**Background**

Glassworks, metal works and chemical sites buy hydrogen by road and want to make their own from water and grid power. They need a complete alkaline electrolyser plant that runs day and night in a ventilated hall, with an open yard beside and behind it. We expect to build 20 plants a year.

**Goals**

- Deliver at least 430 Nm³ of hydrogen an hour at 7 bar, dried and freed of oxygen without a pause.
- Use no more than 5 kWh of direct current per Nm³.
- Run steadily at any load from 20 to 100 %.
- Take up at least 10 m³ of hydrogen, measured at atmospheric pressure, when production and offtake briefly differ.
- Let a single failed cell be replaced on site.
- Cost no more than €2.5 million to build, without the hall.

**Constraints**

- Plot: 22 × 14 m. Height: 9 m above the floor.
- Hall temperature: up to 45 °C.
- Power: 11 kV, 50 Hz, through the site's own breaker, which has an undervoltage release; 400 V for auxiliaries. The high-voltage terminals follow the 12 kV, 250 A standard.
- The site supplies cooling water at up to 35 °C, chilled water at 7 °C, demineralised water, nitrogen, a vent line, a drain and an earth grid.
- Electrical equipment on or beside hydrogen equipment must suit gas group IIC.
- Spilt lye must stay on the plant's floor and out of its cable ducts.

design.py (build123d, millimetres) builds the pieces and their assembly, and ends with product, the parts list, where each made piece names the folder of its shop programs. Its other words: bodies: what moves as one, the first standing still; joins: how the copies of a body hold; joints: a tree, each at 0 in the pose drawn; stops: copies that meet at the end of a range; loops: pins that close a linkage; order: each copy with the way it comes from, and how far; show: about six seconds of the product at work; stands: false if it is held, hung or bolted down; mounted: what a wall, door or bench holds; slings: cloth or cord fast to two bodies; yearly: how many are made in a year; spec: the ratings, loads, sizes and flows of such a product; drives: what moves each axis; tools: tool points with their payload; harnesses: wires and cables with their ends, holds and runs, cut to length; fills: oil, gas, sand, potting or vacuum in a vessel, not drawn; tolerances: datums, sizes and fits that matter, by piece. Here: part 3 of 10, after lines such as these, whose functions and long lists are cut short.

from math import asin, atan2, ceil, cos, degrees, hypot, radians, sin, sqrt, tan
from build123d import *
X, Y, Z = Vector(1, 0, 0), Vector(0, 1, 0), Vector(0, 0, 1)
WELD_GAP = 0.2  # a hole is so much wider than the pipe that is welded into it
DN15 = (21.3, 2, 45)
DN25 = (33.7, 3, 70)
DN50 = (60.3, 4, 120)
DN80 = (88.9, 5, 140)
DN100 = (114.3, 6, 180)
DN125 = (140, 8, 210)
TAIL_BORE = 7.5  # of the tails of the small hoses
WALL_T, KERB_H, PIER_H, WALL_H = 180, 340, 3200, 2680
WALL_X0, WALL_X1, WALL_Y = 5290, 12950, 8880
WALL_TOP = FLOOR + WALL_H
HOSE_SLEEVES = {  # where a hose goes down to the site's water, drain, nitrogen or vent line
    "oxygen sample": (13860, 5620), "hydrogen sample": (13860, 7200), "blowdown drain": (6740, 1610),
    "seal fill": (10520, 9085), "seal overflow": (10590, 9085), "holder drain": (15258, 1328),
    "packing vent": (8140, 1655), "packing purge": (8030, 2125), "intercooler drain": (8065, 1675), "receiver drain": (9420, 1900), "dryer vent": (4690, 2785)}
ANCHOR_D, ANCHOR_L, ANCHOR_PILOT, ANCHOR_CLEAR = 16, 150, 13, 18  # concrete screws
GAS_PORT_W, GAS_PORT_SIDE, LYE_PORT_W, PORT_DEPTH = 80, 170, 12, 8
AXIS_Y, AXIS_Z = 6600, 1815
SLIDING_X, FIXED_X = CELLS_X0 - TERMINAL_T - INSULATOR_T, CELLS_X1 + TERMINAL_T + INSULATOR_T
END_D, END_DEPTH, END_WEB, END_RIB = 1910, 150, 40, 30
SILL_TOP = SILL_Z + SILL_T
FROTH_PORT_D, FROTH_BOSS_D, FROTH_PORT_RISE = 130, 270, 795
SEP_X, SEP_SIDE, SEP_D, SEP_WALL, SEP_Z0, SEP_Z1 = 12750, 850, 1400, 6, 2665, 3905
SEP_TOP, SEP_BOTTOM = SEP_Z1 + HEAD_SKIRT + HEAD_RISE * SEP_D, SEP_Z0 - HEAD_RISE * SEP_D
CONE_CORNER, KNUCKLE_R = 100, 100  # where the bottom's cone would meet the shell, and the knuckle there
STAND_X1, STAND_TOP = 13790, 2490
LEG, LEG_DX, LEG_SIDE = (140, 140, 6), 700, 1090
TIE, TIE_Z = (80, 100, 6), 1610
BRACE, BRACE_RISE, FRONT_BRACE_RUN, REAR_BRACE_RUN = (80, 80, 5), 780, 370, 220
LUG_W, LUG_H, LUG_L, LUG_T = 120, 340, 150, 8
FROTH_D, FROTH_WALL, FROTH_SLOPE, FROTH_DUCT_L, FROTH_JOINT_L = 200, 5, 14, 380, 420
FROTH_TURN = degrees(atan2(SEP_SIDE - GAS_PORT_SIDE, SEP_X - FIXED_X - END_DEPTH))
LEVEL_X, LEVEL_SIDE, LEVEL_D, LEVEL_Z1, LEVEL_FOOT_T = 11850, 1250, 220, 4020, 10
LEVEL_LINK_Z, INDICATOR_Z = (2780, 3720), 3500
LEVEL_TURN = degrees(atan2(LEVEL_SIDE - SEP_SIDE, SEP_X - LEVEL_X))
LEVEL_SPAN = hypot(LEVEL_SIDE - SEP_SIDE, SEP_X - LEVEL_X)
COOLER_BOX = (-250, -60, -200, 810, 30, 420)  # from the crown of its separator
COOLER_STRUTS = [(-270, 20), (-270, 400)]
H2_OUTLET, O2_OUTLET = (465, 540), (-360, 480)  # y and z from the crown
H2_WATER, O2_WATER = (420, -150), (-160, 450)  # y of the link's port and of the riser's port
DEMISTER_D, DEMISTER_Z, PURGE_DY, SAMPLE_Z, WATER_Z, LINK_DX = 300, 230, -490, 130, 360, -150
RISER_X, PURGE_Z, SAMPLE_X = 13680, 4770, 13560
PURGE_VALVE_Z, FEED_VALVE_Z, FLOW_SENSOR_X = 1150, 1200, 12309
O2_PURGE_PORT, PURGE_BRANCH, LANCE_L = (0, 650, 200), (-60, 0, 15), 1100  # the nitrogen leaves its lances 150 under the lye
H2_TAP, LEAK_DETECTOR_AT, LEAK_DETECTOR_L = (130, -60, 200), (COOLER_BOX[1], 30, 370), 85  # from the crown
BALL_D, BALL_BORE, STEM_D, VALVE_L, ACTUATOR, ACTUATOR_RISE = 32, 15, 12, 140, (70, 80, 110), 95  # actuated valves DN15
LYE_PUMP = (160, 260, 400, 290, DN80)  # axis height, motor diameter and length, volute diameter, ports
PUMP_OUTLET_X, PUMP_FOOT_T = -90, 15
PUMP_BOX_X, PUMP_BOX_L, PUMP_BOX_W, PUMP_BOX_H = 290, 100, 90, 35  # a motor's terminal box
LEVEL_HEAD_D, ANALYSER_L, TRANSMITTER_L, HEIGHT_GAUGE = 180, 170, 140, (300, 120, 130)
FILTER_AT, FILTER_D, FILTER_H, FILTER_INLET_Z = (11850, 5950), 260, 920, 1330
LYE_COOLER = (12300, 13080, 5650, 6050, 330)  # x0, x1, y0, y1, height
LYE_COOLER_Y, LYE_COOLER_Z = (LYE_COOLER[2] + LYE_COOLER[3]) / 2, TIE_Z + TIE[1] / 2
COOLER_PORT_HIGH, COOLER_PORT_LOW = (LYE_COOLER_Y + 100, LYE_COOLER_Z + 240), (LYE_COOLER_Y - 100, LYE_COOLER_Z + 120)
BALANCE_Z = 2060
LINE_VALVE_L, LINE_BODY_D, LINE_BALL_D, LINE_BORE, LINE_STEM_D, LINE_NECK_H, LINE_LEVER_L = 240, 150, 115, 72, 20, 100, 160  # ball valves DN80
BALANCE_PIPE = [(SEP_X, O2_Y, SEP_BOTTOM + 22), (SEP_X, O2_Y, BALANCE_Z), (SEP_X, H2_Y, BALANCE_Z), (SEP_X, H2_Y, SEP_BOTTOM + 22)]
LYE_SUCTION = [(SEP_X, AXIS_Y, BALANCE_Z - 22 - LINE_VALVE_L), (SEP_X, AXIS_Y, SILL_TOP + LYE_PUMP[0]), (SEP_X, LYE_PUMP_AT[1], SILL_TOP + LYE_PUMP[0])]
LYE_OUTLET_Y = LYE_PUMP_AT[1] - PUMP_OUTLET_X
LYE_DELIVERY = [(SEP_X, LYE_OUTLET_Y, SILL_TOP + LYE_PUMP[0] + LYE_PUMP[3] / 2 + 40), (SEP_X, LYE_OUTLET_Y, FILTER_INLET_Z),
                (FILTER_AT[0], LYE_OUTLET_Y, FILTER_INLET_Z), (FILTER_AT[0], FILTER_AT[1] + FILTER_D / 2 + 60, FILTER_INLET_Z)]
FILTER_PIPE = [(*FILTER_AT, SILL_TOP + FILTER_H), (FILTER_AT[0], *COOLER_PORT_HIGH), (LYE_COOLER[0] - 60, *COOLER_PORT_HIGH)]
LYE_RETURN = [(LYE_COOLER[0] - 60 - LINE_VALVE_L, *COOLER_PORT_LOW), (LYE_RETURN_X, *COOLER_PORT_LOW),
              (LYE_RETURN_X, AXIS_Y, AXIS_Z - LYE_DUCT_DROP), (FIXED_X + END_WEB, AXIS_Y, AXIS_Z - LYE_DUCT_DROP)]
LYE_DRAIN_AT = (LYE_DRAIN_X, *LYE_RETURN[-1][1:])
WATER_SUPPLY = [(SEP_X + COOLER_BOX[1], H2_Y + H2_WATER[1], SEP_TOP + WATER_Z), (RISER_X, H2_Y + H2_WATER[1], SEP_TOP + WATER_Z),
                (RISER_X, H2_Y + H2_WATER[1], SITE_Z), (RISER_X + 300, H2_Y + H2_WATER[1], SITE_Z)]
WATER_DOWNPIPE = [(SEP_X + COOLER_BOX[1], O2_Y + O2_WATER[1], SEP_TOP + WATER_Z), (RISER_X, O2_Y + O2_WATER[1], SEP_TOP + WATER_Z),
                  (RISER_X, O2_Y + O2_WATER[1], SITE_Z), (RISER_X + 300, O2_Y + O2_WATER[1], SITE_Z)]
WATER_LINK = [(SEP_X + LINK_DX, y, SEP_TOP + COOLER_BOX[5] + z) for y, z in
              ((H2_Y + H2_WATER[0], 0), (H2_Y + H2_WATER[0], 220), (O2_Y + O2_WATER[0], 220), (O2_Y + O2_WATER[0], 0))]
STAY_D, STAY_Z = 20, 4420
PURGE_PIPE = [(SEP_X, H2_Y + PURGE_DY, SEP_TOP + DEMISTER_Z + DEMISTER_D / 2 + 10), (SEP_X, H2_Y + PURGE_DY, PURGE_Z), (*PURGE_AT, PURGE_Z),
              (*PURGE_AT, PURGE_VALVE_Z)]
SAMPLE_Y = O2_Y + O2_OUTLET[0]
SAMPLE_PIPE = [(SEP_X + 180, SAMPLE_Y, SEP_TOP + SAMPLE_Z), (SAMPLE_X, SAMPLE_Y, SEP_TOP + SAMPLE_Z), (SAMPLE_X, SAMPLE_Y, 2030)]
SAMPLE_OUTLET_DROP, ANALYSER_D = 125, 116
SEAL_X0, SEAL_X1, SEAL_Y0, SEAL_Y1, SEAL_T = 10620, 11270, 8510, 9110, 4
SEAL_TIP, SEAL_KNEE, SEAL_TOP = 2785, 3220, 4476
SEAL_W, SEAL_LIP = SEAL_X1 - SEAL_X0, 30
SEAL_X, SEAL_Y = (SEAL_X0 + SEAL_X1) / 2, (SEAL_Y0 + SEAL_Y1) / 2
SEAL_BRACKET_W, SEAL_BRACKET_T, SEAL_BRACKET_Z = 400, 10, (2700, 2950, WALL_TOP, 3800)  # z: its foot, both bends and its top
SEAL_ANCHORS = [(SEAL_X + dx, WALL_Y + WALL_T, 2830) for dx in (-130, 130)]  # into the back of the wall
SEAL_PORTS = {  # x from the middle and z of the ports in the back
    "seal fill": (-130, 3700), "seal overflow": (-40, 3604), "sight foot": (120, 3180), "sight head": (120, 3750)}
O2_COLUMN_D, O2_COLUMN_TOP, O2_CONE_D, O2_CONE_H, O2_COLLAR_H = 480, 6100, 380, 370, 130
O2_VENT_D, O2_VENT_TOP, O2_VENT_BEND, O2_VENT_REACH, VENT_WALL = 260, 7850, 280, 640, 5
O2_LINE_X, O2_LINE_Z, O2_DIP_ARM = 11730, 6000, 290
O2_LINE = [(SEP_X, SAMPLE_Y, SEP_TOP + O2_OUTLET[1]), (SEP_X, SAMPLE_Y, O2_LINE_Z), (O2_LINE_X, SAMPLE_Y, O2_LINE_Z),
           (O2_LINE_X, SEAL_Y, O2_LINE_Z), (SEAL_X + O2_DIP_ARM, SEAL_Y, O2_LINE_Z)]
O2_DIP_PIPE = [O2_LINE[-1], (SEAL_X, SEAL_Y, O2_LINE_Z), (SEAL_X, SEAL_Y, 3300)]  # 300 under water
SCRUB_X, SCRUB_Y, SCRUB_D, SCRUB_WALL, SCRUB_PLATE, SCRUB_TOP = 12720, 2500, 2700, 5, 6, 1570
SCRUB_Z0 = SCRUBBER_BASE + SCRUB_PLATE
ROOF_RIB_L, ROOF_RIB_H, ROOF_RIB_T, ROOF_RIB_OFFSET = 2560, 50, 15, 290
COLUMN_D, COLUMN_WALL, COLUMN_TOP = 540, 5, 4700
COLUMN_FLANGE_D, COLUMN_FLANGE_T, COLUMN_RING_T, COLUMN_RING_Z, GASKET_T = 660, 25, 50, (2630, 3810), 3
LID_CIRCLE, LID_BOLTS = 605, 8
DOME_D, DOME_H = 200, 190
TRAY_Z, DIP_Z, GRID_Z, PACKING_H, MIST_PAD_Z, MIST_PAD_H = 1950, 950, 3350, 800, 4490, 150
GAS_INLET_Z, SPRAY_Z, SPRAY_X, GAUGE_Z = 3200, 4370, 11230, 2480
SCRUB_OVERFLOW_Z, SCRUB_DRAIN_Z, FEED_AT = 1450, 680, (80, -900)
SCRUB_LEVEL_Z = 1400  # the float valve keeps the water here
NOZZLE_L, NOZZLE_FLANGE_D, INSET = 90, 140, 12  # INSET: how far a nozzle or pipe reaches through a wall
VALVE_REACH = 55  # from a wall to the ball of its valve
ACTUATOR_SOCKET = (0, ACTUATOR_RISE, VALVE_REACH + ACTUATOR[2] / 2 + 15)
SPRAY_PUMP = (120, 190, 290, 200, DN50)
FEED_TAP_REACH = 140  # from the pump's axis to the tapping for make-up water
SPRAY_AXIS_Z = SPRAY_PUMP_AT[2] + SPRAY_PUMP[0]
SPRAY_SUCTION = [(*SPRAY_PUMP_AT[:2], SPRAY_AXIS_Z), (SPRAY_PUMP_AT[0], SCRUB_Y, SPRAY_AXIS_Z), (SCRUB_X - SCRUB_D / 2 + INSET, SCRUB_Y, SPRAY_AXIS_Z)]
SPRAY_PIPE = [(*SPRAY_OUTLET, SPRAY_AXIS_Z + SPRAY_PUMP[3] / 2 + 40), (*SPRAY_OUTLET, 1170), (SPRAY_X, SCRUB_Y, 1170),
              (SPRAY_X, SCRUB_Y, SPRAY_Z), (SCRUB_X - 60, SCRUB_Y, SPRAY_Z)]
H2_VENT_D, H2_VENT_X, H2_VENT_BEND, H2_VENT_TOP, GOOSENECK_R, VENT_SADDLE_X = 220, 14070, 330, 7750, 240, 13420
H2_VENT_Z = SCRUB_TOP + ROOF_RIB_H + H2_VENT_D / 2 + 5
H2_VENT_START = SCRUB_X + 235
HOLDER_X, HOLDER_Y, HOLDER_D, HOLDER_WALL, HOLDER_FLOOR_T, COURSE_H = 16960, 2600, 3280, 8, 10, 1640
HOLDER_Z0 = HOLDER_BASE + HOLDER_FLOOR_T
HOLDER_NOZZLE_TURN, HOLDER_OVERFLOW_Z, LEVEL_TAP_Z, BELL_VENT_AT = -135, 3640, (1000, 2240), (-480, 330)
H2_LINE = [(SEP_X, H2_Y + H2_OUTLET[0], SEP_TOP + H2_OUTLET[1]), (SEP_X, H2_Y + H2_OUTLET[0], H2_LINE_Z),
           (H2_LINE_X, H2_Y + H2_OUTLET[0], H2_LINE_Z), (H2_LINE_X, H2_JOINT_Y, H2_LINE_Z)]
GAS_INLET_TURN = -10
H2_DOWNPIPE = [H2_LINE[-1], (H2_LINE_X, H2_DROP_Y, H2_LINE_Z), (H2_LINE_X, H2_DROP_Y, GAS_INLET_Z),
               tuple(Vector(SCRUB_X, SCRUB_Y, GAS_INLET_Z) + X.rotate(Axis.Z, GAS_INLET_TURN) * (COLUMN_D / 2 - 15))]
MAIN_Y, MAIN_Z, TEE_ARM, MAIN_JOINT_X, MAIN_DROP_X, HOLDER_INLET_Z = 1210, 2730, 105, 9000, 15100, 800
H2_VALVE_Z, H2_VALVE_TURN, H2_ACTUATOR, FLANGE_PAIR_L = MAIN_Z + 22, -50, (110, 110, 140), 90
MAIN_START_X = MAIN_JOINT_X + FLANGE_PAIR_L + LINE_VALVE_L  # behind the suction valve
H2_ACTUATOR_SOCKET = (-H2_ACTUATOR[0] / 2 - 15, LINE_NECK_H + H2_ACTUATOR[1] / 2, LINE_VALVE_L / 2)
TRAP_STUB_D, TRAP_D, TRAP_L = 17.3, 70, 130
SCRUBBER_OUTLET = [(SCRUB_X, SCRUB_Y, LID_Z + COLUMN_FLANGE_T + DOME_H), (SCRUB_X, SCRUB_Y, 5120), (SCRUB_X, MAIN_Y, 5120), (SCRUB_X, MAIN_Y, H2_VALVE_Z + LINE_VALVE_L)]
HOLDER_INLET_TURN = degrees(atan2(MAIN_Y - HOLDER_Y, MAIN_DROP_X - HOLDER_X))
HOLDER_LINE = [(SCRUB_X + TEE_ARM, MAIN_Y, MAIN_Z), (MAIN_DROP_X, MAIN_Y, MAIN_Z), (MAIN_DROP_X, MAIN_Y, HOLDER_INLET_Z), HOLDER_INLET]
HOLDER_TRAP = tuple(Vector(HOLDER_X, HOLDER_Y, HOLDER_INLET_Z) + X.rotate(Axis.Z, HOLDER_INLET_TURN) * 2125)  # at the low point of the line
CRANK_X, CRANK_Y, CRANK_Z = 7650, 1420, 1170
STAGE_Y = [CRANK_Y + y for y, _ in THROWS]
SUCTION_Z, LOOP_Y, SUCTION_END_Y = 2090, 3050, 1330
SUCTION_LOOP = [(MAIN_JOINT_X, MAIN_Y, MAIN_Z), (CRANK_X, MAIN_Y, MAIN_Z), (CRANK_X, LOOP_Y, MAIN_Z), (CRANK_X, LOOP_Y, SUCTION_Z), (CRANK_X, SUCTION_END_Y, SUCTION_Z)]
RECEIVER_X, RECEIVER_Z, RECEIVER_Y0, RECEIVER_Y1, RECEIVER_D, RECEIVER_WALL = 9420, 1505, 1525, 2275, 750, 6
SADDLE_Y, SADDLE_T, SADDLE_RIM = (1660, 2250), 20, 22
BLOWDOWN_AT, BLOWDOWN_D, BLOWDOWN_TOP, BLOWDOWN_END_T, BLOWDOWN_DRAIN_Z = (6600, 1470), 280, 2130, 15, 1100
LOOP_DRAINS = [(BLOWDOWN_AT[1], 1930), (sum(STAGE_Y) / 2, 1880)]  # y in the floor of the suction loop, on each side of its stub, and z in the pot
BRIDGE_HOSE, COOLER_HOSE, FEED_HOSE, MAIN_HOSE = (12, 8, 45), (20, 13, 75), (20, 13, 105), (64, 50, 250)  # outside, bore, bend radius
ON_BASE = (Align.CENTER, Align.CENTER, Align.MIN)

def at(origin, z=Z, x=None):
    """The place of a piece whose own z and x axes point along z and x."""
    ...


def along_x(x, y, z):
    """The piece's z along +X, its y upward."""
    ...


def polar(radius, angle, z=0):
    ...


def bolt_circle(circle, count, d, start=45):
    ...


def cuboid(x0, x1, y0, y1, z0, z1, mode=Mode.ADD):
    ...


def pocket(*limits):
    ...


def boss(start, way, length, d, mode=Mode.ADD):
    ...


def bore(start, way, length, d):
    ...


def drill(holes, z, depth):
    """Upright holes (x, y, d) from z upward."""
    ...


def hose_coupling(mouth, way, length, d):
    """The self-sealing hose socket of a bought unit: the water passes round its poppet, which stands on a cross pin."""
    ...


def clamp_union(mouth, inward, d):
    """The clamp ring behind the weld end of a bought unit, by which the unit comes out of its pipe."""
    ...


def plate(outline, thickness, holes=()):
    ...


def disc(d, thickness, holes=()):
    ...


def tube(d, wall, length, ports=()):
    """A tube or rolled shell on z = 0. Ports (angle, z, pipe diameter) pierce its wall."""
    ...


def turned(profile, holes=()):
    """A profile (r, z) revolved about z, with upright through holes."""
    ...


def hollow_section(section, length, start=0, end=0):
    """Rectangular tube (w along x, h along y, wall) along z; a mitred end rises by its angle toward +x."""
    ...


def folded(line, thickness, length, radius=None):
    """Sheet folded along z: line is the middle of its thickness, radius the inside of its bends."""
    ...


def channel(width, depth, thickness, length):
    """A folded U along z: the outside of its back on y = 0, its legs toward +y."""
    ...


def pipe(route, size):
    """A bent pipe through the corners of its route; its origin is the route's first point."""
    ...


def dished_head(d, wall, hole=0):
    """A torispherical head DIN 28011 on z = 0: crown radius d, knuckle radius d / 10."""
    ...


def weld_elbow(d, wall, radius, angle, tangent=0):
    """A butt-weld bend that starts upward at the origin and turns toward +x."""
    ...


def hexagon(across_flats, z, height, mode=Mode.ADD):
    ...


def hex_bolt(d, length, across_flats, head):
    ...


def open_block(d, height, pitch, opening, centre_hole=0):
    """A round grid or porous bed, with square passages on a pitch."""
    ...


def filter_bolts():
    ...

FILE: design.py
def make_stand_side_tie():
    return hollow_section(TIE, 2 * LEG_DX - LEG[0])


def make_stand_cross_tie():
    length = 2 * LEG_SIDE - LEG[1]
    with BuildPart() as part:
        add(hollow_section(TIE, length))
        bore((0, 0, length / 2 + AXIS_Y - LYE_COOLER_Y), Y, TIE[1], 12)  # for the lye cooler
    return part.part


def brace(run):
    """From the base up to a leg, leaning toward +x."""
    lean = degrees(atan2(run, BRACE_RISE))
    return hollow_section(BRACE, hypot(run, BRACE_RISE), lean, lean - 90)


def brace_place(leg, toward, run):
    foot = Vector(*leg, SILL_TOP) - toward * (LEG[0] / 2 + run)
    return at(foot, toward * run + Z * BRACE_RISE, toward * BRACE_RISE - Z * run)


def make_long_brace():
    return brace(FRONT_BRACE_RUN)


def make_short_brace():
    return brace(REAR_BRACE_RUN)


def froth_line(side):
    """Where the froth leaves the fixed end plate, and its way to the separator on that side."""
    start = Vector(FIXED_X + END_DEPTH, AXIS_Y + side * GAS_PORT_SIDE, AXIS_Z + FROTH_PORT_RISE)
    return start, polar(cos(radians(FROTH_SLOPE)), side * FROTH_TURN, sin(radians(FROTH_SLOPE)))


def froth_place(side, distance):
    start, way = froth_line(side)
    return at(start + way * distance, way, way * way.X - X)


def level_way(side):
    return polar(1, 180 - side * LEVEL_TURN)


def separator_shell(side):
    start, way = froth_line(side)
    with BuildPart() as part:
        add(tube(SEP_D, SEP_WALL, SEP_Z1 - SEP_Z0, [(180 - side * LEVEL_TURN, z - SEP_Z0, DN50[0]) for z in LEVEL_LINK_Z]))
        bore(start - Vector(SEP_X, AXIS_Y + side * SEP_SIDE, SEP_Z0), way, SEP_D, FROTH_D + WELD_GAP)
    return part.part


def make_hydrogen_separator_shell():
    return separator_shell(1)


def make_oxygen_separator_shell():
    return separator_shell(-1)


def make_separator_head():
    return dished_head(SEP_D, SEP_WALL, DN100[0])


def make_separator_bottom():
    """A cone with a knuckle, which drains to the balance pipe"""
    rim, outlet, depth = SEP_D / 2, (DN100[0] + WELD_GAP) / 2, SEP_Z0 - SEP_BOTTOM
    with BuildPart() as part:
        with BuildSketch(Plane.XZ) as outside:
            Polygon((0, -rim), (rim, -rim), (rim, CONE_CORNER), (0, depth), align=None)
            fillet(outside.vertices().group_by(Axis.X)[-1].sort_by(Axis.Y)[-1], KNUCKLE_R)
            mirror(about=Plane.YZ)
            offset(outside.sketch_local, -SEP_WALL, kind=Kind.INTERSECTION, mode=Mode.SUBTRACT)
            Polygon((outlet, 0), (SEP_D, 0), (SEP_D, SEP_D), (outlet, SEP_D), align=None, mode=Mode.INTERSECT)
        revolve(axis=Axis.Z)
    return part.part


def make_separator_lug():
    """A wedge sawn from a hollow section, which leaves a sole and two gussets."""
    with BuildPart() as part:
        with BuildSketch(Plane.YZ):
            Polygon((0, 0), (LUG_H, 0), (0, LUG_L), align=None)
        extrude(amount=LUG_W / 2, both=True)
        pocket(LUG_T - LUG_W / 2, LUG_W / 2 - LUG_T, LUG_T, LUG_H, 0, LUG_L)
    return part.part


def make_froth_duct():
    mitre = radians(froth_line(1)[1].get_angle(X))
    with BuildPart() as part:
        boss((0, 0, FROTH_DUCT_L), -Z, FROTH_DUCT_L + FROTH_D, FROTH_D)
        bore((0, 0, FROTH_DUCT_L), -Z, FROTH_DUCT_L + FROTH_D, FROTH_D - 2 * FROTH_WALL)
        split(bisect_by=Plane((0, 0, 0), z_dir=(-sin(mitre), 0, cos(mitre))), keep=Keep.TOP)
    return part.part


def make_expansion_joint():
    inside, outside = FROTH_D / 2 - FROTH_WALL, FROTH_D / 2
    with BuildPart() as part:
        add(turned([(inside, 0), (outside, 0), (outside, 30), (160, 30), (160, 60), (115, 60), (135, 85), (135, 115), (115, 140), (160, 140), (160, 170),
                    (outside, 170), (outside, FROTH_JOINT_L), (inside, FROTH_JOINT_L)]))
        for x, y, d in bolt_circle(295, 8, 16, 22.5):
            boss((x, y, 15), Z, 170, d)
    return part.part


def make_level_pipe():
    foot = STAND_TOP + LEVEL_FOOT_T
    return tube(LEVEL_D, 5, LEVEL_Z1 - foot, [(0, z - foot, DN50[0]) for z in LEVEL_LINK_Z])


def make_level_pipe_foot():
    reach = SEP_X - LEG_DX + 40 - LEVEL_X
    return plate([(-130, -130), (reach, -130), (reach, 130), (-130, 130)], LEVEL_FOOT_T)


def make_level_link():
    return tube(*DN50[:2], LEVEL_SPAN - (SEP_D + LEVEL_D) / 2 + 2 * INSET)


def make_level_indicator():
    """It stands on two lugs beside the level pipe, whose wall lies at y = 0."""
    with BuildPart() as part:
        boss((0, 70, 0), Z, 340, 30)
        for z in (40, 300):
            boss((0, 0, z), Y, 70, 20)
    return part.part


def make_level_transmitter():
    """It is screwed into its cap, which is welded on the level pipe at z = 0."""
    return turned([(0, -1330), (6, -1330), (6, 0), (LEVEL_D / 2, 0), (LEVEL_D / 2, 15), (90, 35), (40, 45), (40, 70), (35, 70), (35, 110),
                   (LEVEL_HEAD_D / 2, 110), (LEVEL_HEAD_D / 2, 150), (35, 150), (35, 170), (0, 170)])


def gas_cooler(outlet, outlet_size, water):
    """A plate cooler with its gas header and demister drum; the origin is the crown of its separator."""
    x0, x1, y0, y1, z0, z1 = COOLER_BOX
    with BuildPart() as part:
        cuboid(*COOLER_BOX)
        for y in (y0 - 25, y1):  # end plates
            cuboid(x0 - 15, x1 + 15, y, y + 25, z0 - 10, z1 + 15)
        cuboid(x0 - 35, x0, y0, y1, z0, z0 + 15)
        for strut in COOLER_STRUTS:
            sag = SEP_D - sqrt(SEP_D ** 2 - (hypot(*strut) - 30) ** 2)
            boss((*strut, -sag), Z, sag + z0 + 5, 60)
            for lean in (-1, 1):
                brace_way = Vector(0, 140 * lean, sag + z0 - 14)
                boss((*strut, 18 - sag), brace_way, brace_way.length, 24)
        for y in (100, 600, 760):  # vent plugs
            boss((LINK_DX, y, z1), Z, 30, 50)
        for y, z, d in ((740, 240, 20), (620, z0 + 30, 34)):  # thermometer stems
            boss((x0, y, z), -X, 280, d)
        boss((0, 650, 200), -Y, 900, 200)
        boss((0, -240, DEMISTER_Z), -Y, 310, DEMISTER_D)
        for y in (-235, -540):
            boss((0, y, DEMISTER_Z), -Y, 25, DEMISTER_D + 50)
        for u, v, d in bolt_circle(DEMISTER_D + 20, 8, 22, 22.5):  # the cover's nuts
            boss((u, -565, DEMISTER_Z + v), -Y, 16, d)
        for z in (z0 + 70, z1 - 70):  # blanked ports
            boss((LINK_DX - 50, y0 - 25, z), -Y, 70, 50)
            boss((LINK_DX - 50, y0 - 80, z), -Y, 20, 96)
        boss((-60, -440, DEMISTER_Z), -Z, 230, 34)  # drain cock
        boss((-60, -440, 0), Z, 45, 70)
        boss((0, 0, -2 * INSET), Z, 200, DN100[0])
        boss((0, outlet[0], DEMISTER_Z), Z, outlet[1] - DEMISTER_Z, outlet_size[0])
        boss((0, outlet[0], outlet[1] - 65), Z, 45, outlet_size[0] + 90)
        bore((0, 630, 200), -Y, 1165, 170)
        bore((0, 0, -2 * INSET), Z, 200, DN100[0] - 2 * DN100[1])
        bore((0, outlet[0], 210), Z, outlet[1], outlet_size[0] - 2 * outlet_size[1])
        pocket(x0 + 20, x1 - 20, y0 + 10, y1 - 10, WATER_Z - 35, z1 - 15)  # water side
        bore((LINK_DX, water[0], z1), -Z, 30, DN25[0] - 2 * DN25[1])
        bore((x1, water[1], WATER_Z), -X, 30, DN50[0] - 2 * DN50[1])
    return part.part


def purge_lance(*start):
    """From the nitrogen's port along the header and down the neck, so that the purge sweeps the separator's whole gas space from below."""
    route, (d, wall, _) = [Vector(point) for point in (*start, (0, 0, start[-1][2]), (0, 0, -LANCE_L))], DN25
    for size, mode in ((d, Mode.ADD), (d - 2 * wall, Mode.SUBTRACT)):
        for a, b in zip(route, route[1:]):
            boss(a, b - a, (b - a).length, size, mode)
        with Locations(*route[1:-1]):  # elbows
            Box(size + 2, size + 2, size + 2, mode=mode)


def make_hydrogen_cooler():
    with BuildPart() as part:
        add(gas_cooler(H2_OUTLET, DN100, H2_WATER))
        top = (0, PURGE_DY, DEMISTER_Z + DEMISTER_D / 2 + 10)
        boss(top, -Z, 40, DN50[0])
        purge_lance(top, (0, PURGE_DY, DEMISTER_Z))
        bore(top, -Z, 30, DN50[0] - 2 * DN50[1])
        boss(H2_TAP, -X, 40, DN25[0])
        bore(H2_TAP, -X, 60, DN25[0] - 2 * DN25[1])
    return part.part


def make_oxygen_cooler():
    with BuildPart() as part:
        add(gas_cooler(O2_OUTLET, DN125, O2_WATER))
        tap = (SAMPLE_PIPE[0][0] - SEP_X, O2_OUTLET[0], SAMPLE_Z)
        boss(tap, -X, 100, DN25[0])
        bore(tap, -X, 170, DN25[0] - 2 * DN25[1])
        purge_lance(tuple(Vector(O2_PURGE_PORT) - Y * 15))
        hose_coupling(O2_PURGE_PORT, -Y, 20, COOLER_HOSE[0])
    return part.part


def make_water_supply_pipe():
    return pipe(WATER_SUPPLY, DN50)


def make_water_downpipe():
    return pipe(WATER_DOWNPIPE, DN50)


def make_water_link_pipe():
    return pipe(WATER_LINK, DN25)


def make_riser_stay():
    return disc(STAY_D, WATER_SUPPLY[0][1] - WATER_DOWNPIPE[0][1] - DN50[0])


def make_purge_pipe():
    return pipe(PURGE_PIPE, DN50)


def make_sample_pipe():
    return pipe(SAMPLE_PIPE, DN25)


def analyser_housing():
    """The gas reaches the measuring cell through the neck, from z = 0."""
    radius, neck = ANALYSER_D / 2, DN25[0] / 2
    return turned([(0, -ANALYSER_L), (40, -ANALYSER_L), (radius, -150), (radius, -60), (40, -40), (neck, -40), (neck, 0), (neck - DN25[1], 0),
                   (neck - DN25[1], -SAMPLE_OUTLET_DROP - 8), (0, -SAMPLE_OUTLET_DROP - 8)])


def sample_way():
    return (Vector(HOSE_SLEEVES["oxygen sample"]) - Vector(SAMPLE_X, SAMPLE_Y)).normalized()


def flow_analyser(way):
    """The separator's 0.03 bar drives the sample through it, which leaves this way with its condensate."""
    with BuildPart() as part:
        add(analyser_housing())
        hose_coupling(way * ANALYSER_D / 2 - Z * SAMPLE_OUTLET_DROP, -way, ANALYSER_D / 2, BRIDGE_HOSE[0])
    return part.part


def make_gas_analyser():
    """20 l of oxygen a minute."""
    return flow_analyser(sample_way())


def make_hydrogen_purity_analyser():
    """20 l of hydrogen a minute change the gas in its neck three times a second. Its y points down."""
    return flow_analyser(Y)


def make_leak_detector():
    """A flameproof housing on a weld-on foot; its head, with a sintered filter, looks along +x."""
    with BuildPart() as part:
        boss((0, 0, 10), Z, LEAK_DETECTOR_L - 25, 90)
        fillet(part.edges().group_by(Axis.Z)[-1], 10)
        boss((0, 0, 0), Z, 10, 60)
        boss((0, 0, LEAK_DETECTOR_L), -Z, 20, 16)
        boss((0, 0, 35), X, 95, 36)
        bore((95, 0, 35), -X, 10, 26)
    return part.part


def actuated_valve_body(size, inset):
    """Along z from its weld end to its hose socket, whose poppet stops back flow; the actuator stands toward +y."""
    d, wall, _ = size
    with BuildPart() as part:
        with Locations((0, ACTUATOR_RISE, VALVE_REACH)):
            Box(*ACTUATOR)
        fillet(part.edges().filter_by(Axis.Y), 15)
        boss(ACTUATOR_SOCKET, -Z, 20, 16)
        boss((0, 0, VALVE_REACH), Y, ACTUATOR_RISE, 30)
        boss((0, 0, VALVE_REACH - 30), Z, 60, 62)
        boss((0, 0, -inset), Z, VALVE_REACH, d)
        hexagon(32, VALVE_REACH, VALVE_L - VALVE_REACH)
        bore((0, 0, -inset), Z, inset + 20, d - 2 * wall)
        bore((0, 0, 0), Z, VALVE_L, BALL_BORE)
        with Locations((0, 0, VALVE_REACH)):
            Sphere(BALL_D / 2 + 0.1, mode=Mode.SUBTRACT)
        bore((0, 0, VALVE_REACH), Y, 2 * ACTUATOR_RISE, STEM_D + 0.1)
        hose_coupling((0, 0, VALVE_L), -Z, 30, COOLER_HOSE[0])
    return part.part


def make_valve_ball():
    """Its stem runs along z through the actuator, and ends in a pointer in line with the bore."""
    top = ACTUATOR_RISE + ACTUATOR[1] / 2 + 0.5
    with BuildPart() as part:
        Sphere(BALL_D / 2)
        boss((0, 0, 0), Z, top, STEM_D)
        cuboid(-STEM_D / 2 - 1, STEM_D / 2 + 1, -22, 22, top, top + 8)
        bore((0, -BALL_D, 0), Y, 2 * BALL_D, BALL_BORE)
    return part.part


def make_purge_valve_body():
    """Behind the ball a second outlet feeds the oxygen side; each outlet has an orifice and a check valve, so the two gases never meet."""
    with BuildPart() as part:
        add(actuated_valve_body(DN50, 0))
        boss(PURGE_BRANCH, X, 34, COOLER_HOSE[0] + 8)
        hose_coupling(PURGE_BRANCH, X, 42, COOLER_HOSE[0])
    return part.part


def make_feed_valve_body():
    return actuated_valve_body(DN25, INSET)


def make_lye_flow_sensor():
    """A calorimetric probe in its weld socket; z = 0 lies on the outside of the pipe."""
    socket = DN15[0] / 2
    return turned([(0, -35), (4, -35), (4, -8), (socket, -8), (socket, 40), (17, 45), (17, 125), (8, 125), (8, TRANSMITTER_L), (0, TRANSMITTER_L)])


def make_balance_pipe():
    with BuildPart() as part:
        add(pipe(BALANCE_PIPE, DN100))
        bore((0, SEP_SIDE, BALANCE_Z - BALANCE_PIPE[0][2]), -Z, DN100[0], DN80[0] + WELD_GAP)
    return part.part


def make_lye_suction_pipe():
    with BuildPart() as part:
        add(pipe(LYE_SUCTION, DN80))
        bore((0, 0, FEED_VALVE_Z - LYE_SUCTION[0][2]), -Y, DN80[0], DN25[0] + WELD_GAP)
    return part.part


def make_lye_delivery_pipe():
    with BuildPart() as part:
        add(pipe(LYE_DELIVERY, DN80))
        bore(Vector(FLOW_SENSOR_X, LYE_OUTLET_Y, FILTER_INLET_Z) - LYE_DELIVERY[0], -Y, DN80[0], DN15[0] + WELD_GAP)
    return part.part


def make_filter_pipe():
    return pipe(FILTER_PIPE, DN80)

def make_lye_return_pipe():
    with BuildPart() as part:
        add(pipe(LYE_RETURN, DN80))
        bore(Vector(LYE_DRAIN_AT) - LYE_RETURN[0], Y, DN80[0], DN25[0] + WELD_GAP)
    return part.part


def make_lye_drain_coupling():
    """The stack is filled and drained through it; z = 0 lies on the outside of the pipe. Its poppet is shut until a hose is coupled."""
    with BuildPart() as part:
        boss((0, 0, -INSET), Z, 70 + INSET, DN25[0])
        hexagon(41, 30, 20)
        boss((0, 0, 60), Z, 45, 56)
        bore((0, 0, -INSET), Z, 85 + INSET, DN25[0] - 2 * DN25[1])
        bore((0, 0, 105), -Z, 10, 40)
    return part.part


def line_valve_body(near_end, far_end):
    """DN80, along z from one weld end to the other; the stem points along +y."""
    middle = LINE_VALVE_L / 2
    with BuildPart() as part:
        boss((0, 0, middle - 65), Z, 130, LINE_BODY_D)
        chamfer(part.edges().filter_by(GeomType.CIRCLE), 12)
        boss((0, 0, middle), Y, LINE_NECK_H, 50)
        for z, way, (d, wall, _) in ((0, Z, near_end), (LINE_VALVE_L, -Z, far_end)):
            boss((0, 0, z), way, middle, d)
            bore((0, 0, z), way, 45, d - 2 * wall)
        bore((0, 0, 0), Z, LINE_VALVE_L, LINE_BORE)
        with Locations((0, 0, middle)):
            Sphere(LINE_BALL_D / 2 + 0.1, mode=Mode.SUBTRACT)
        bore((0, 0, middle), Y, LINE_NECK_H, LINE_STEM_D + 0.1)
    return part.part


def line_valve_ball(stem_l, lever_l):
    """With its stem along z, and its lever or pointer in line with the bore."""
    with BuildPart() as part:
        Sphere(LINE_BALL_D / 2)
        boss((0, 0, 0), Z, stem_l, LINE_STEM_D)
        cuboid(-15, 15, -15, lever_l, stem_l, stem_l + 10)
        bore((0, -LINE_BALL_D, 0), Y, 2 * LINE_BALL_D, LINE_BORE)
    return part.part


def make_lye_valve_body():
    """One under the separators and one behind the cooler shut off pump, filter and cooler."""
    return line_valve_body(DN80, DN80)


def make_lye_valve_ball():
    return line_valve_ball(LINE_NECK_H + 0.5, LINE_LEVER_L)


def pump_feet(size):
    _, motor_d, motor_l, _, _ = size
    return [(-190 - motor_l / 2, s * (motor_d / 2 + 25)) for s in (-1, 1)]


def pump_casing(size, foot_hole):
    """A close-coupled pump on z = 0: the inlet faces +x at x = 0, the outlet points up."""
    height, motor_d, motor_l, volute_d, (port_d, port_wall, _) = size
    with BuildPart() as part:
        boss((-190, 0, height), -X, motor_l, motor_d)
        fillet(part.edges().filter_by(GeomType.CIRCLE), 15)
        boss((-130, 0, height), -X, 80, motor_d / 2)
        boss((-35, 0, height), -X, 110, volute_d)
        boss((0, 0, height), -X, 40, port_d)
        boss((PUMP_OUTLET_X, 0, height), Z, volute_d / 2 + 40, port_d)
        clamp_union((0, 0, height), -X, port_d)
        clamp_union((PUMP_OUTLET_X, 0, height + volute_d / 2 + 40), -Z, port_d)
        cuboid(PUMP_BOX_L / 2 - PUMP_BOX_X, -PUMP_BOX_L / 2 - PUMP_BOX_X, -PUMP_BOX_W / 2, PUMP_BOX_W / 2, height, height + motor_d / 2 + PUMP_BOX_H)
        cuboid(-190 - motor_l / 4 + 25, -190 - 3 * motor_l / 4 - 25, -motor_d / 2 - 45, motor_d / 2 + 45, 0, PUMP_FOOT_T)
        cuboid(-190 - motor_l / 4, -190 - 3 * motor_l / 4, -motor_d / 4, motor_d / 4, 0, height / 2)
        drill([(x, y, foot_hole) for x, y in pump_feet(size)], 0, PUMP_FOOT_T)
        bore((-48, 0, height), -X, 84, volute_d - 24)
        bore((0, 0, height), -X, 50, port_d - 2 * port_wall)
        bore((PUMP_OUTLET_X, 0, height), Z, volute_d, port_d - 2 * port_wall)
        bore((-130, 0, height), -X, motor_l + 45, 24.1)
        bore((-239.5, 0, height), -X, motor_l - 99, motor_d / 2 + 1)
    return part.part


def pump_rotor(size):
    """Impeller, shaft and the motor's rotor; z runs from the inlet's face toward the motor."""
    _, motor_d, motor_l, volute_d, _ = size
    with BuildPart() as part:
        boss((0, 0, 80), Z, motor_l + 90, 24)
        boss((0, 0, 240), Z, motor_l - 100, motor_d / 2)
        boss((0, 0, 105), Z, 8, volute_d - 60)
        with Locations((0, 0, 75)), PolarLocations(volute_d / 4 - 5, 6):
            Box(volute_d / 2 - 55, 5, 30, rotation=(0, 0, 25), align=ON_BASE)
    return part.part


def make_lye_pump_casing():
    return pump_casing(LYE_PUMP, 13.5)


def make_lye_pump_rotor():
    return pump_rotor(LYE_PUMP)


def make_lye_filter():
    inlet, clear = (0, FILTER_D / 2 + 60, FILTER_INLET_Z - SILL_TOP), DN80[0] - 2 * DN80[1]
    with BuildPart() as part:
        boss((0, 0, 0), Z, FILTER_H - 60, FILTER_D)
        boss((0, 0, FILTER_H - 100), Z, 40, FILTER_D + 40)
        boss((0, 0, 0), Z, FILTER_H, DN80[0])
        boss(inlet, -Y, 100, DN80[0])
        clamp_union(inlet, -Y, DN80[0])
        clamp_union((0, 0, FILTER_H), -Z, DN80[0])
        boss((0, 0, 120), Y, FILTER_D / 2 + 60, 44)  # drain coupling
        cuboid(-FILTER_D / 2 - 65, FILTER_D / 2 + 65, -50, 50, 0, PUMP_FOOT_T)
        bore((0, 0, 100), Z, FILTER_H - 180, FILTER_D - 16)
        bore((0, 0, FILTER_H), -Z, 100, clear)
        bore(inlet, -Y, 100, clear)
        drill([(x - FILTER_AT[0], 0, 13.5) for x, _ in filter_bolts()], 0, PUMP_FOOT_T)
    return part.part


def make_lye_cooler():
    """A plate pack on its carrying bar; the origin lies under the middle of the stand."""
    x0, x1, half, height = LYE_COOLER[0] - SEP_X, LYE_COOLER[1] - SEP_X, (LYE_COOLER[3] - LYE_COOLER[2]) / 2, LYE_COOLER[4]
    with BuildPart() as part:
        cuboid(x0, x1, -half, half, PUMP_FOOT_T, height)
        cuboid(-LEG_DX - 40, LEG_DX + 40, -45, 45, 0, PUMP_FOOT_T)
        drill([(s * LEG_DX, 0, 13.5) for s in (-1, 1)], 0, PUMP_FOOT_T)
        for x, way, (d, wall, _) in ((x0, -1, DN80), (x1, 1, DN50)):  # lye on the left, water on the right
            pocket(x - 30 * way, x - 360 * way, 30 - half, half - 30, 50, height - 30)
            for y, z in (COOLER_PORT_HIGH, COOLER_PORT_LOW):
                mouth = (x + 60 * way, y - LYE_COOLER_Y, z - LYE_COOLER_Z)
                boss(mouth, -X * way, 60, d)
                clamp_union(mouth, -X * way, d)
                (hose_coupling if way > 0 else bore)(mouth, -X * way, 100, d - 2 * wall)
    return part.part


def make_bolt_m12():
    return hex_bolt(12, 30, 18, 7.5)


# ---------------------------------------------------------------- Oxygen water seal and vent

def seal_back_line():
    """Lid, back, shelf, apron, slope and lip: x = 0 lies on the wall's face, y = 0 on its top. The apron clears the wall by the bend's radius."""
    half, front, back, apron = SEAL_T / 2, SEAL_Y0 - WALL_Y, SEAL_Y1 - WALL_Y, -2 * SEAL_T
    tip, knee, lid = [z - WALL_TOP for z in (SEAL_TIP, SEAL_KNEE, SEAL_TOP + half)]
    return [(front, lid), (back - half, lid), (back - half, half), (apron, half), (apron, tip), (front + SEAL_LIP, knee), (front, knee)]


def make_seal_box_back():
    with BuildPart() as part:
        add(folded(seal_back_line(), SEAL_T, SEAL_W))
        bore((SEAL_Y - WALL_Y, SEAL_TOP - WALL_TOP, SEAL_W / 2), Y, SEAL_T, O2_COLUMN_D - 4 * VENT_WALL)
        for dx, z in SEAL_PORTS.values():
            bore((SEAL_Y1 - WALL_Y, z - WALL_TOP, SEAL_W / 2 + dx), -X, SEAL_T, TAIL_BORE)
    return part.part


def make_seal_box_front():
    """Front and both sides, upright from the level of the tip; the sides' edges follow the inside of the back sheet."""
    side, back = along_x(-SEAL_W / 2, WALL_Y - SEAL_Y0, WALL_TOP - SEAL_TIP), folded(seal_back_line(), SEAL_T, SEAL_W)
    with BuildPart() as part:
        add(channel(SEAL_W, SEAL_Y1 - SEAL_Y0, SEAL_T, SEAL_TOP - SEAL_TIP))
        with BuildSketch(Plane(side)):
            with BuildLine() as outline:
                FilletPolyline(*seal_back_line(), radius=2 * SEAL_T)
                Line(outline.line @ 0, outline.line @ 1)
            make_face()
        extrude(amount=SEAL_W, dir=X, mode=Mode.INTERSECT)
        add(side * back, mode=Mode.SUBTRACT)
    return part.part


def seal_bracket_line():
    wall, box = WALL_T + SEAL_BRACKET_T / 2, SEAL_Y1 - WALL_Y + SEAL_BRACKET_T / 2
    return [(x, z - WALL_TOP) for x, z in zip((wall, wall, box, box), SEAL_BRACKET_Z)]


def make_seal_bracket():
    """It is welded all round to the back of the box, so that no anchor passes through the water, and takes the hoses' tails."""
    with BuildPart() as part:
        add(folded(seal_bracket_line(), SEAL_BRACKET_T, SEAL_BRACKET_W))
        for dx, z, d in [(*port, TAIL_BORE) for port in SEAL_PORTS.values()] + [(x - SEAL_X, z, ANCHOR_CLEAR) for x, _, z in SEAL_ANCHORS]:
            bore((WALL_T, z - WALL_TOP, SEAL_BRACKET_W / 2 + dx), X, WALL_T, d)
    return part.part


def make_oxygen_column():
    foot = SEAL_TOP + SEAL_T
    return tube(O2_COLUMN_D, VENT_WALL, O2_COLUMN_TOP - foot, [(0, O2_LINE_Z - foot, DN125[0])])


def make_oxygen_dip_pipe():
    return pipe(O2_DIP_PIPE, DN125)


def make_oxygen_line():
    return pipe(O2_LINE, DN125)


def make_vent_reducer():
    wide, narrow = O2_COLUMN_D / 2, O2_CONE_D / 2
    return turned([(wide - VENT_WALL, 0), (wide, 0), (narrow, O2_CONE_H), (narrow - VENT_WALL, O2_CONE_H)])


def make_vent_collar():
    wide, narrow = O2_CONE_D / 2, O2_VENT_D / 2
    return turned([(wide - 20, 0), (wide + 35, 0), (wide + 35, 40), (wide - 10, 40), (narrow + 5, O2_COLLAR_H), (narrow - VENT_WALL, O2_COLLAR_H), (wide - 20, 35)])


def make_oxygen_vent_pipe():
    return tube(O2_VENT_D, VENT_WALL, O2_VENT_TOP - O2_VENT_BEND - O2_COLUMN_TOP - O2_CONE_H - O2_COLLAR_H)


def make_oxygen_vent_elbow():
    return weld_elbow(O2_VENT_D, VENT_WALL, O2_VENT_BEND, 90, O2_VENT_REACH - O2_VENT_BEND)


# ---------------------------------------------------------------- Scrubber and hydrogen vent
# The column holds a tray whose dip pipe ends 450 under the tank's water: while the hydrogen valve is shut, the gas blows through to the vent at 0.045 bar.

def make_scrubber_floor():
    return disc(SCRUB_D + 30, SCRUB_PLATE)


def make_scrubber_shell():
    ports = [(-90, SCRUB_OVERFLOW_Z, DN50[0]), (-90, SCRUB_DRAIN_Z, DN25[0]), (180, SPRAY_AXIS_Z, DN50[0])]
    return tube(SCRUB_D, SCRUB_WALL, SCRUB_TOP - SCRUB_PLATE - SCRUB_Z0, [(angle, z - SCRUB_Z0, d) for angle, z, d in ports])


def make_scrubber_roof():
    return disc(SCRUB_D, SCRUB_PLATE, [(0, 0, COLUMN_D - 100), (*FEED_AT, DN50[0] + WELD_GAP)])


def make_scrubber_roof_rib():
    """Half-lapped where the ribs cross; the upper pair is turned over."""
    with BuildPart() as part:
        with BuildSketch():
            Rectangle(ROOF_RIB_L, ROOF_RIB_H)
            with Locations((-ROOF_RIB_OFFSET, ROOF_RIB_H / 2), (ROOF_RIB_OFFSET, ROOF_RIB_H / 2)):
                Rectangle(ROOF_RIB_T + 1, ROOF_RIB_H + 1, mode=Mode.SUBTRACT)
        extrude(amount=ROOF_RIB_T / 2, both=True)
    return part.part


def make_scrubber_column():
    ports = [(0, H2_VENT_Z, H2_VENT_D), (GAS_INLET_TURN, GAS_INLET_Z, DN100[0]), (180, SPRAY_Z, DN50[0])]
    return tube(COLUMN_D, COLUMN_WALL, COLUMN_TOP - SCRUB_TOP, [(angle, z - SCRUB_TOP, d) for angle, z, d in ports])


def make_column_ring():
    return disc(COLUMN_FLANGE_D, COLUMN_RING_T, [(0, 0, COLUMN_D + WELD_GAP)])


def make_column_flange():
    return disc(COLUMN_FLANGE_D, COLUMN_FLANGE_T, [(0, 0, COLUMN_D + WELD_GAP), *bolt_circle(LID_CIRCLE, LID_BOLTS, 16, 22.5)])


def make_column_gasket():
    return disc(COLUMN_FLANGE_D, GASKET_T, [(0, 0, COLUMN_D - 2 * COLUMN_WALL), *bolt_circle(LID_CIRCLE, LID_BOLTS, 18, 22.5)])


def make_column_lid():
    return disc(COLUMN_FLANGE_D, COLUMN_FLANGE_T, [(0, 0, DOME_D - 2 * DN100[1]), *bolt_circle(LID_CIRCLE, LID_BOLTS, 18, 22.5)])


def make_outlet_reducer():
    wide, narrow, wall = DOME_D / 2, DN100[0] / 2, DN100[1]
    return turned([(wide - wall, 0), (wide, 0), (wide, DOME_H - 60), (narrow, DOME_H), (narrow - wall, DOME_H), (wide - wall, DOME_H - 62)])


def make_lid_bolt():
    return hex_bolt(16, 50, 24, 10)


def make_column_tray():
    return disc(COLUMN_D - 2 * COLUMN_WALL - WELD_GAP, SCRUB_PLATE, [(0, 0, DN100[0] + WELD_GAP)])


def make_scrubber_dip_pipe():
    return tube(*DN100[:2], TRAY_Z + SCRUB_PLATE - DIP_Z)


def make_column_packing():
    """It comes on its support grid, in a rim that is tacked into the column."""
    return open_block(COLUMN_D - 2 * COLUMN_WALL - WELD_GAP, PACKING_H, 70, 45)


def make_mist_pad():
    """Knitted mesh between two grids, in a rim that is tacked into the column."""
    return open_block(COLUMN_D - 2 * COLUMN_WALL - WELD_GAP, MIST_PAD_H, 70, 35)


def make_spray_nozzle():
    """A whirl chamber that sprays downward, fed from -x."""
    reach = SCRUB_X - SPRAY_PIPE[-1][0]
    with BuildPart() as part:
        boss((0, 0, -60), Z, 105, 84)
        boss((-reach, 0, 0), X, reach, DN50[0])
        bore((0, 0, -40), Z, 75, 70)
        bore((-reach, 0, 0), X, reach, DN50[0] - 2 * DN50[1])
        bore((0, 0, -60), Z, 30, 22)
    return part.part


def make_flanged_nozzle():
    """z = 0 lies on the outside of the wall."""
    outside, inside = DN50[0] / 2, DN50[0] / 2 - DN50[1]
    return turned([(inside, -INSET), (outside, -INSET), (outside, NOZZLE_L - 16), (NOZZLE_FLANGE_D / 2, NOZZLE_L - 16), (NOZZLE_FLANGE_D / 2, NOZZLE_L), (inside, NOZZLE_L)],
                  bolt_circle(110, 4, 14))  # EN 1092-1 DN50 PN6


def make_sealed_overflow():
    """A float behind the flange lets water out and no gas; it is drawn shut."""
    with BuildPart() as part:
        add(make_flanged_nozzle())
        boss((0, 0, 20), Z, 45, DN50[0] + 24)
        bore((0, 0, 20), Z, 35, DN50[0] - 2 * DN50[1])
    return part.part


def make_float_valve():
    """The site's demineralised water comes in by its flange; its float passes through the hole in the roof."""
    drop = SCRUB_TOP - SCRUB_LEVEL_Z
    with BuildPart() as part:
        boss((0, 0, -drop - 60), Z, 120, DN50[0] - 4)
        fillet(part.edges().filter_by(GeomType.CIRCLE), 15)
        boss((0, 0, -INSET), -Z, drop, 8)
        boss((0, 0, -INSET), -Z, 50, DN50[0] - 2)
        add(make_flanged_nozzle())
        bore((0, 0, -INSET), -Z, 35, 20)
        bore((-DN50[0], 0, -INSET - 25), X, 2 * DN50[0], 16)
    return part.part


def make_hand_valve_body():
    """Along z from the wall it is welded into; the stem points along +y."""
    with BuildPart() as part:
        boss((0, 0, -INSET), Z, 2 * VALVE_REACH + INSET, DN25[0])
        boss((0, 0, VALVE_REACH - 30), Z, 60, 62)
        boss((0, 0, VALVE_REACH), Y, 45, 26)
        bore((0, 0, -INSET), Z, 2 * VALVE_REACH + INSET, 25)
        with Locations((0, 0, VALVE_REACH)):
            Sphere(22.1, mode=Mode.SUBTRACT)
        bore((0, 0, VALVE_REACH), Y, 45, 12.1)
    return part.part


def make_hand_valve_ball():
    """With its stem along z and its lever in line with the bore."""
    with BuildPart() as part:
        Sphere(22)
        boss((0, 0, 0), Z, 54, 12)
        cuboid(-12, 120, -10, 10, 46, 52)
        bore((-25, 0, 0), X, 50, 25)
    return part.part


def make_spray_pump_casing():
    """The make-up water for the cells is tapped off its volute."""
    tap = (PUMP_OUTLET_X, -FEED_TAP_REACH, SPRAY_PUMP[0])
    with BuildPart() as part:
        add(pump_casing(SPRAY_PUMP, 11))
        boss(tap, Y, 45, 32)
        hose_coupling(tap, Y, 60, COOLER_HOSE[0])
    return part.part


def make_spray_pump_rotor():
    return pump_rotor(SPRAY_PUMP)


def make_spray_suction_pipe():
    return pipe(SPRAY_SUCTION, DN50)


def make_spray_pipe():
    with BuildPart() as part:
        add(pipe(SPRAY_PIPE, DN50))
        bore(Vector(SPRAY_X, SCRUB_Y, GAUGE_Z) - Vector(SPRAY_PIPE[0]), Y, DN50[0], DN15[0] + WELD_GAP)
    return part.part


def make_pressure_transmitter():
    """With its weld socket; z = 0 lies on the outside of the wall."""
    return turned([(0, -8), (DN15[0] / 2, -8), (DN15[0] / 2, 40), (20, 40), (20, 60), (30, 60), (30, 120), (12, 120), (12, TRANSMITTER_L), (0, TRANSMITTER_L)])


def make_vent_branch():
    return tube(H2_VENT_D, VENT_WALL, H2_VENT_X - H2_VENT_BEND - H2_VENT_START)


def saddle(d, rim, drop, foot, thickness):
    """A ring round a lying shell, on a foot that ends drop below its axis."""
    with BuildPart() as part:
        with BuildSketch():
            Circle(d / 2 + rim)
            Rectangle(foot, drop, align=(Align.CENTER, Align.MAX))
            Circle((d + WELD_GAP) / 2, mode=Mode.SUBTRACT)
        extrude(amount=thickness)
    return part.part


def make_vent_saddle():
    return saddle(H2_VENT_D, 35, H2_VENT_Z - SCRUB_TOP, 160, SADDLE_T)


def make_vent_foot_elbow():
    return weld_elbow(H2_VENT_D, VENT_WALL, H2_VENT_BEND, 90)


def make_hydrogen_vent_pipe():
    return tube(H2_VENT_D, VENT_WALL, H2_VENT_TOP - H2_VENT_Z - H2_VENT_BEND)


def make_vent_gooseneck():
    return weld_elbow(H2_VENT_D, VENT_WALL, GOOSENECK_R, 170)


# ---------------------------------------------------------------- Hydrogen lines

def make_hydrogen_line():
    return pipe(H2_LINE, DN100)


def make_hydrogen_downpipe():
    return pipe(H2_DOWNPIPE, DN100)


def make_scrubber_outlet_pipe():
    return pipe(SCRUBBER_OUTLET, DN100)


def gas_valve_body(near_end):
    body = line_valve_body(near_end, DN100)
    with BuildPart() as part:
        with Locations((0, *H2_ACTUATOR_SOCKET[1:])):
            Box(*H2_ACTUATOR)
        fillet(part.edges().filter_by(Axis.Y), 15)
        boss(H2_ACTUATOR_SOCKET, X, 20, 16)
        bore((0, LINE_NECK_H, LINE_VALVE_L / 2), Y, H2_ACTUATOR[1], LINE_STEM_D + 0.1)
        add(body)
    return part.part


def make_hydrogen_valve_body():
    """It is set into the main. It keeps nitrogen and impure gas out of the holder, and the holder's gas out of the idle cells."""
    return gas_valve_body(DN80)


def make_gas_valve_ball():
    return line_valve_ball(LINE_NECK_H + H2_ACTUATOR[1] + 0.5, 30)


def make_suction_valve_body():
    """It shuts the holder off from the compressor. With its flanges undone, EN 1092-1 DN100 PN16, the suction loop lifts off."""
    body, middle = gas_valve_body(DN100), -FLANGE_PAIR_L / 2
    with BuildPart() as part:
        boss((0, 0, 0), -Z, FLANGE_PAIR_L, DN100[0])
        for s in (-1, 1):
            boss((0, 0, middle + s), Z * s, 20, 220)
        for x, y, d in bolt_circle(180, 8, 16, 22.5):
            boss((x, y, middle - 33), Z, 66, 1.5 * d)
        bore((0, 0, 0), -Z, FLANGE_PAIR_L, DN100[0] - 2 * DN100[1])
        add(body)
    return part.part


def make_condensate_trap():
    """It hangs from z = 0, the outside of a wall that is 6 thick, and is drawn shut."""
    with BuildPart() as part:
        boss((0, 0, 30), Z, TRAP_L - 50, TRAP_D)
        fillet(part.edges().filter_by(GeomType.CIRCLE), 8)
        boss((0, 0, -6), Z, 40, TRAP_STUB_D)
        hexagon(24, TRAP_L - 20, 20)
        bore((0, 0, -6), Z, 50, TRAP_STUB_D - 5)
        bore((0, 0, 36), Z, TRAP_L - 62, TRAP_D - 10)
        hose_coupling((0, 0, TRAP_L), -Z, 18, BRIDGE_HOSE[0])
    return part.part


def make_holder_line():
    with BuildPart() as part:
        add(pipe(HOLDER_LINE, DN100))
        bore(Vector(HOLDER_TRAP) - HOLDER_LINE[0], -Z, DN100[0], TRAP_STUB_D + WELD_GAP)
    return part.part


def make_suction_main():
    return tube(*DN100[:2], SCRUB_X + TEE_ARM - MAIN_START_X, [(-90, RECEIVER_X - MAIN_START_X, DN25[0]), (90, SCRUB_X - MAIN_START_X, DN80[0])])


def loop_ports():
    """Point on the axis, way and size: the stub, the pot's balance line, the drains in the floor, and three holes that quieten the spill's return."""
    ports = [(STAGE_Y[0], -Z, DN80[0] + WELD_GAP), (BLOWDOWN_AT[1], -X, TAIL_BORE), *[(y, -Z, TAIL_BORE) for y, _ in LOOP_DRAINS],
             *[(sum(STAGE_Y) / 2 + k * (TAIL_BORE + 1.5), X, TAIL_BORE) for k in (-1, 0, 1)]]
    return [(Vector(CRANK_X, y, SUCTION_Z), way, d) for y, way, d in ports]


def make_suction_loop():
    with BuildPart() as part:
        add(pipe(SUCTION_LOOP, DN100))
        for point, way, d in loop_ports():
            bore(point - SUCTION_LOOP[0], way, DN100[0], d)
    return part.part


def make_suction_end_cap():
    return disc(DN100[0], DN100[1])


# ---------------------------------------------------------------- Gas holder

def make_holder_floor_half():
    with BuildPart() as part:
        with BuildSketch():
            Circle(HOLDER_D / 2 + 30)
            Rectangle(2 * HOLDER_D, HOLDER_D, align=(Align.CENTER, Align.MIN), mode=Mode.INTERSECT)
        extrude(amount=HOLDER_FLOOR_T)
    return part.part


def make_holder_lower_course():
    taps = [(HOLDER_NOZZLE_TURN, z - HOLDER_Z0, DN25[0]) for z in LEVEL_TAP_Z]
    return tube(HOLDER_D, HOLDER_WALL, COURSE_H, [(HOLDER_INLET_TURN, HOLDER_INLET_Z - HOLDER_Z0, DN100[0] - WELD_GAP / 2), *taps])


def make_holder_upper_course():
    return tube(HOLDER_D, HOLDER_WALL, COURSE_H, [(HOLDER_NOZZLE_TURN, HOLDER_OVERFLOW_Z - HOLDER_Z0 - COURSE_H, DN50[0])])


def make_level_tap():
    return turned([(0, -INSET), (DN25[0] / 2, -INSET), (DN25[0] / 2, 0), (25, 0), (25, 35), (0, 35)])
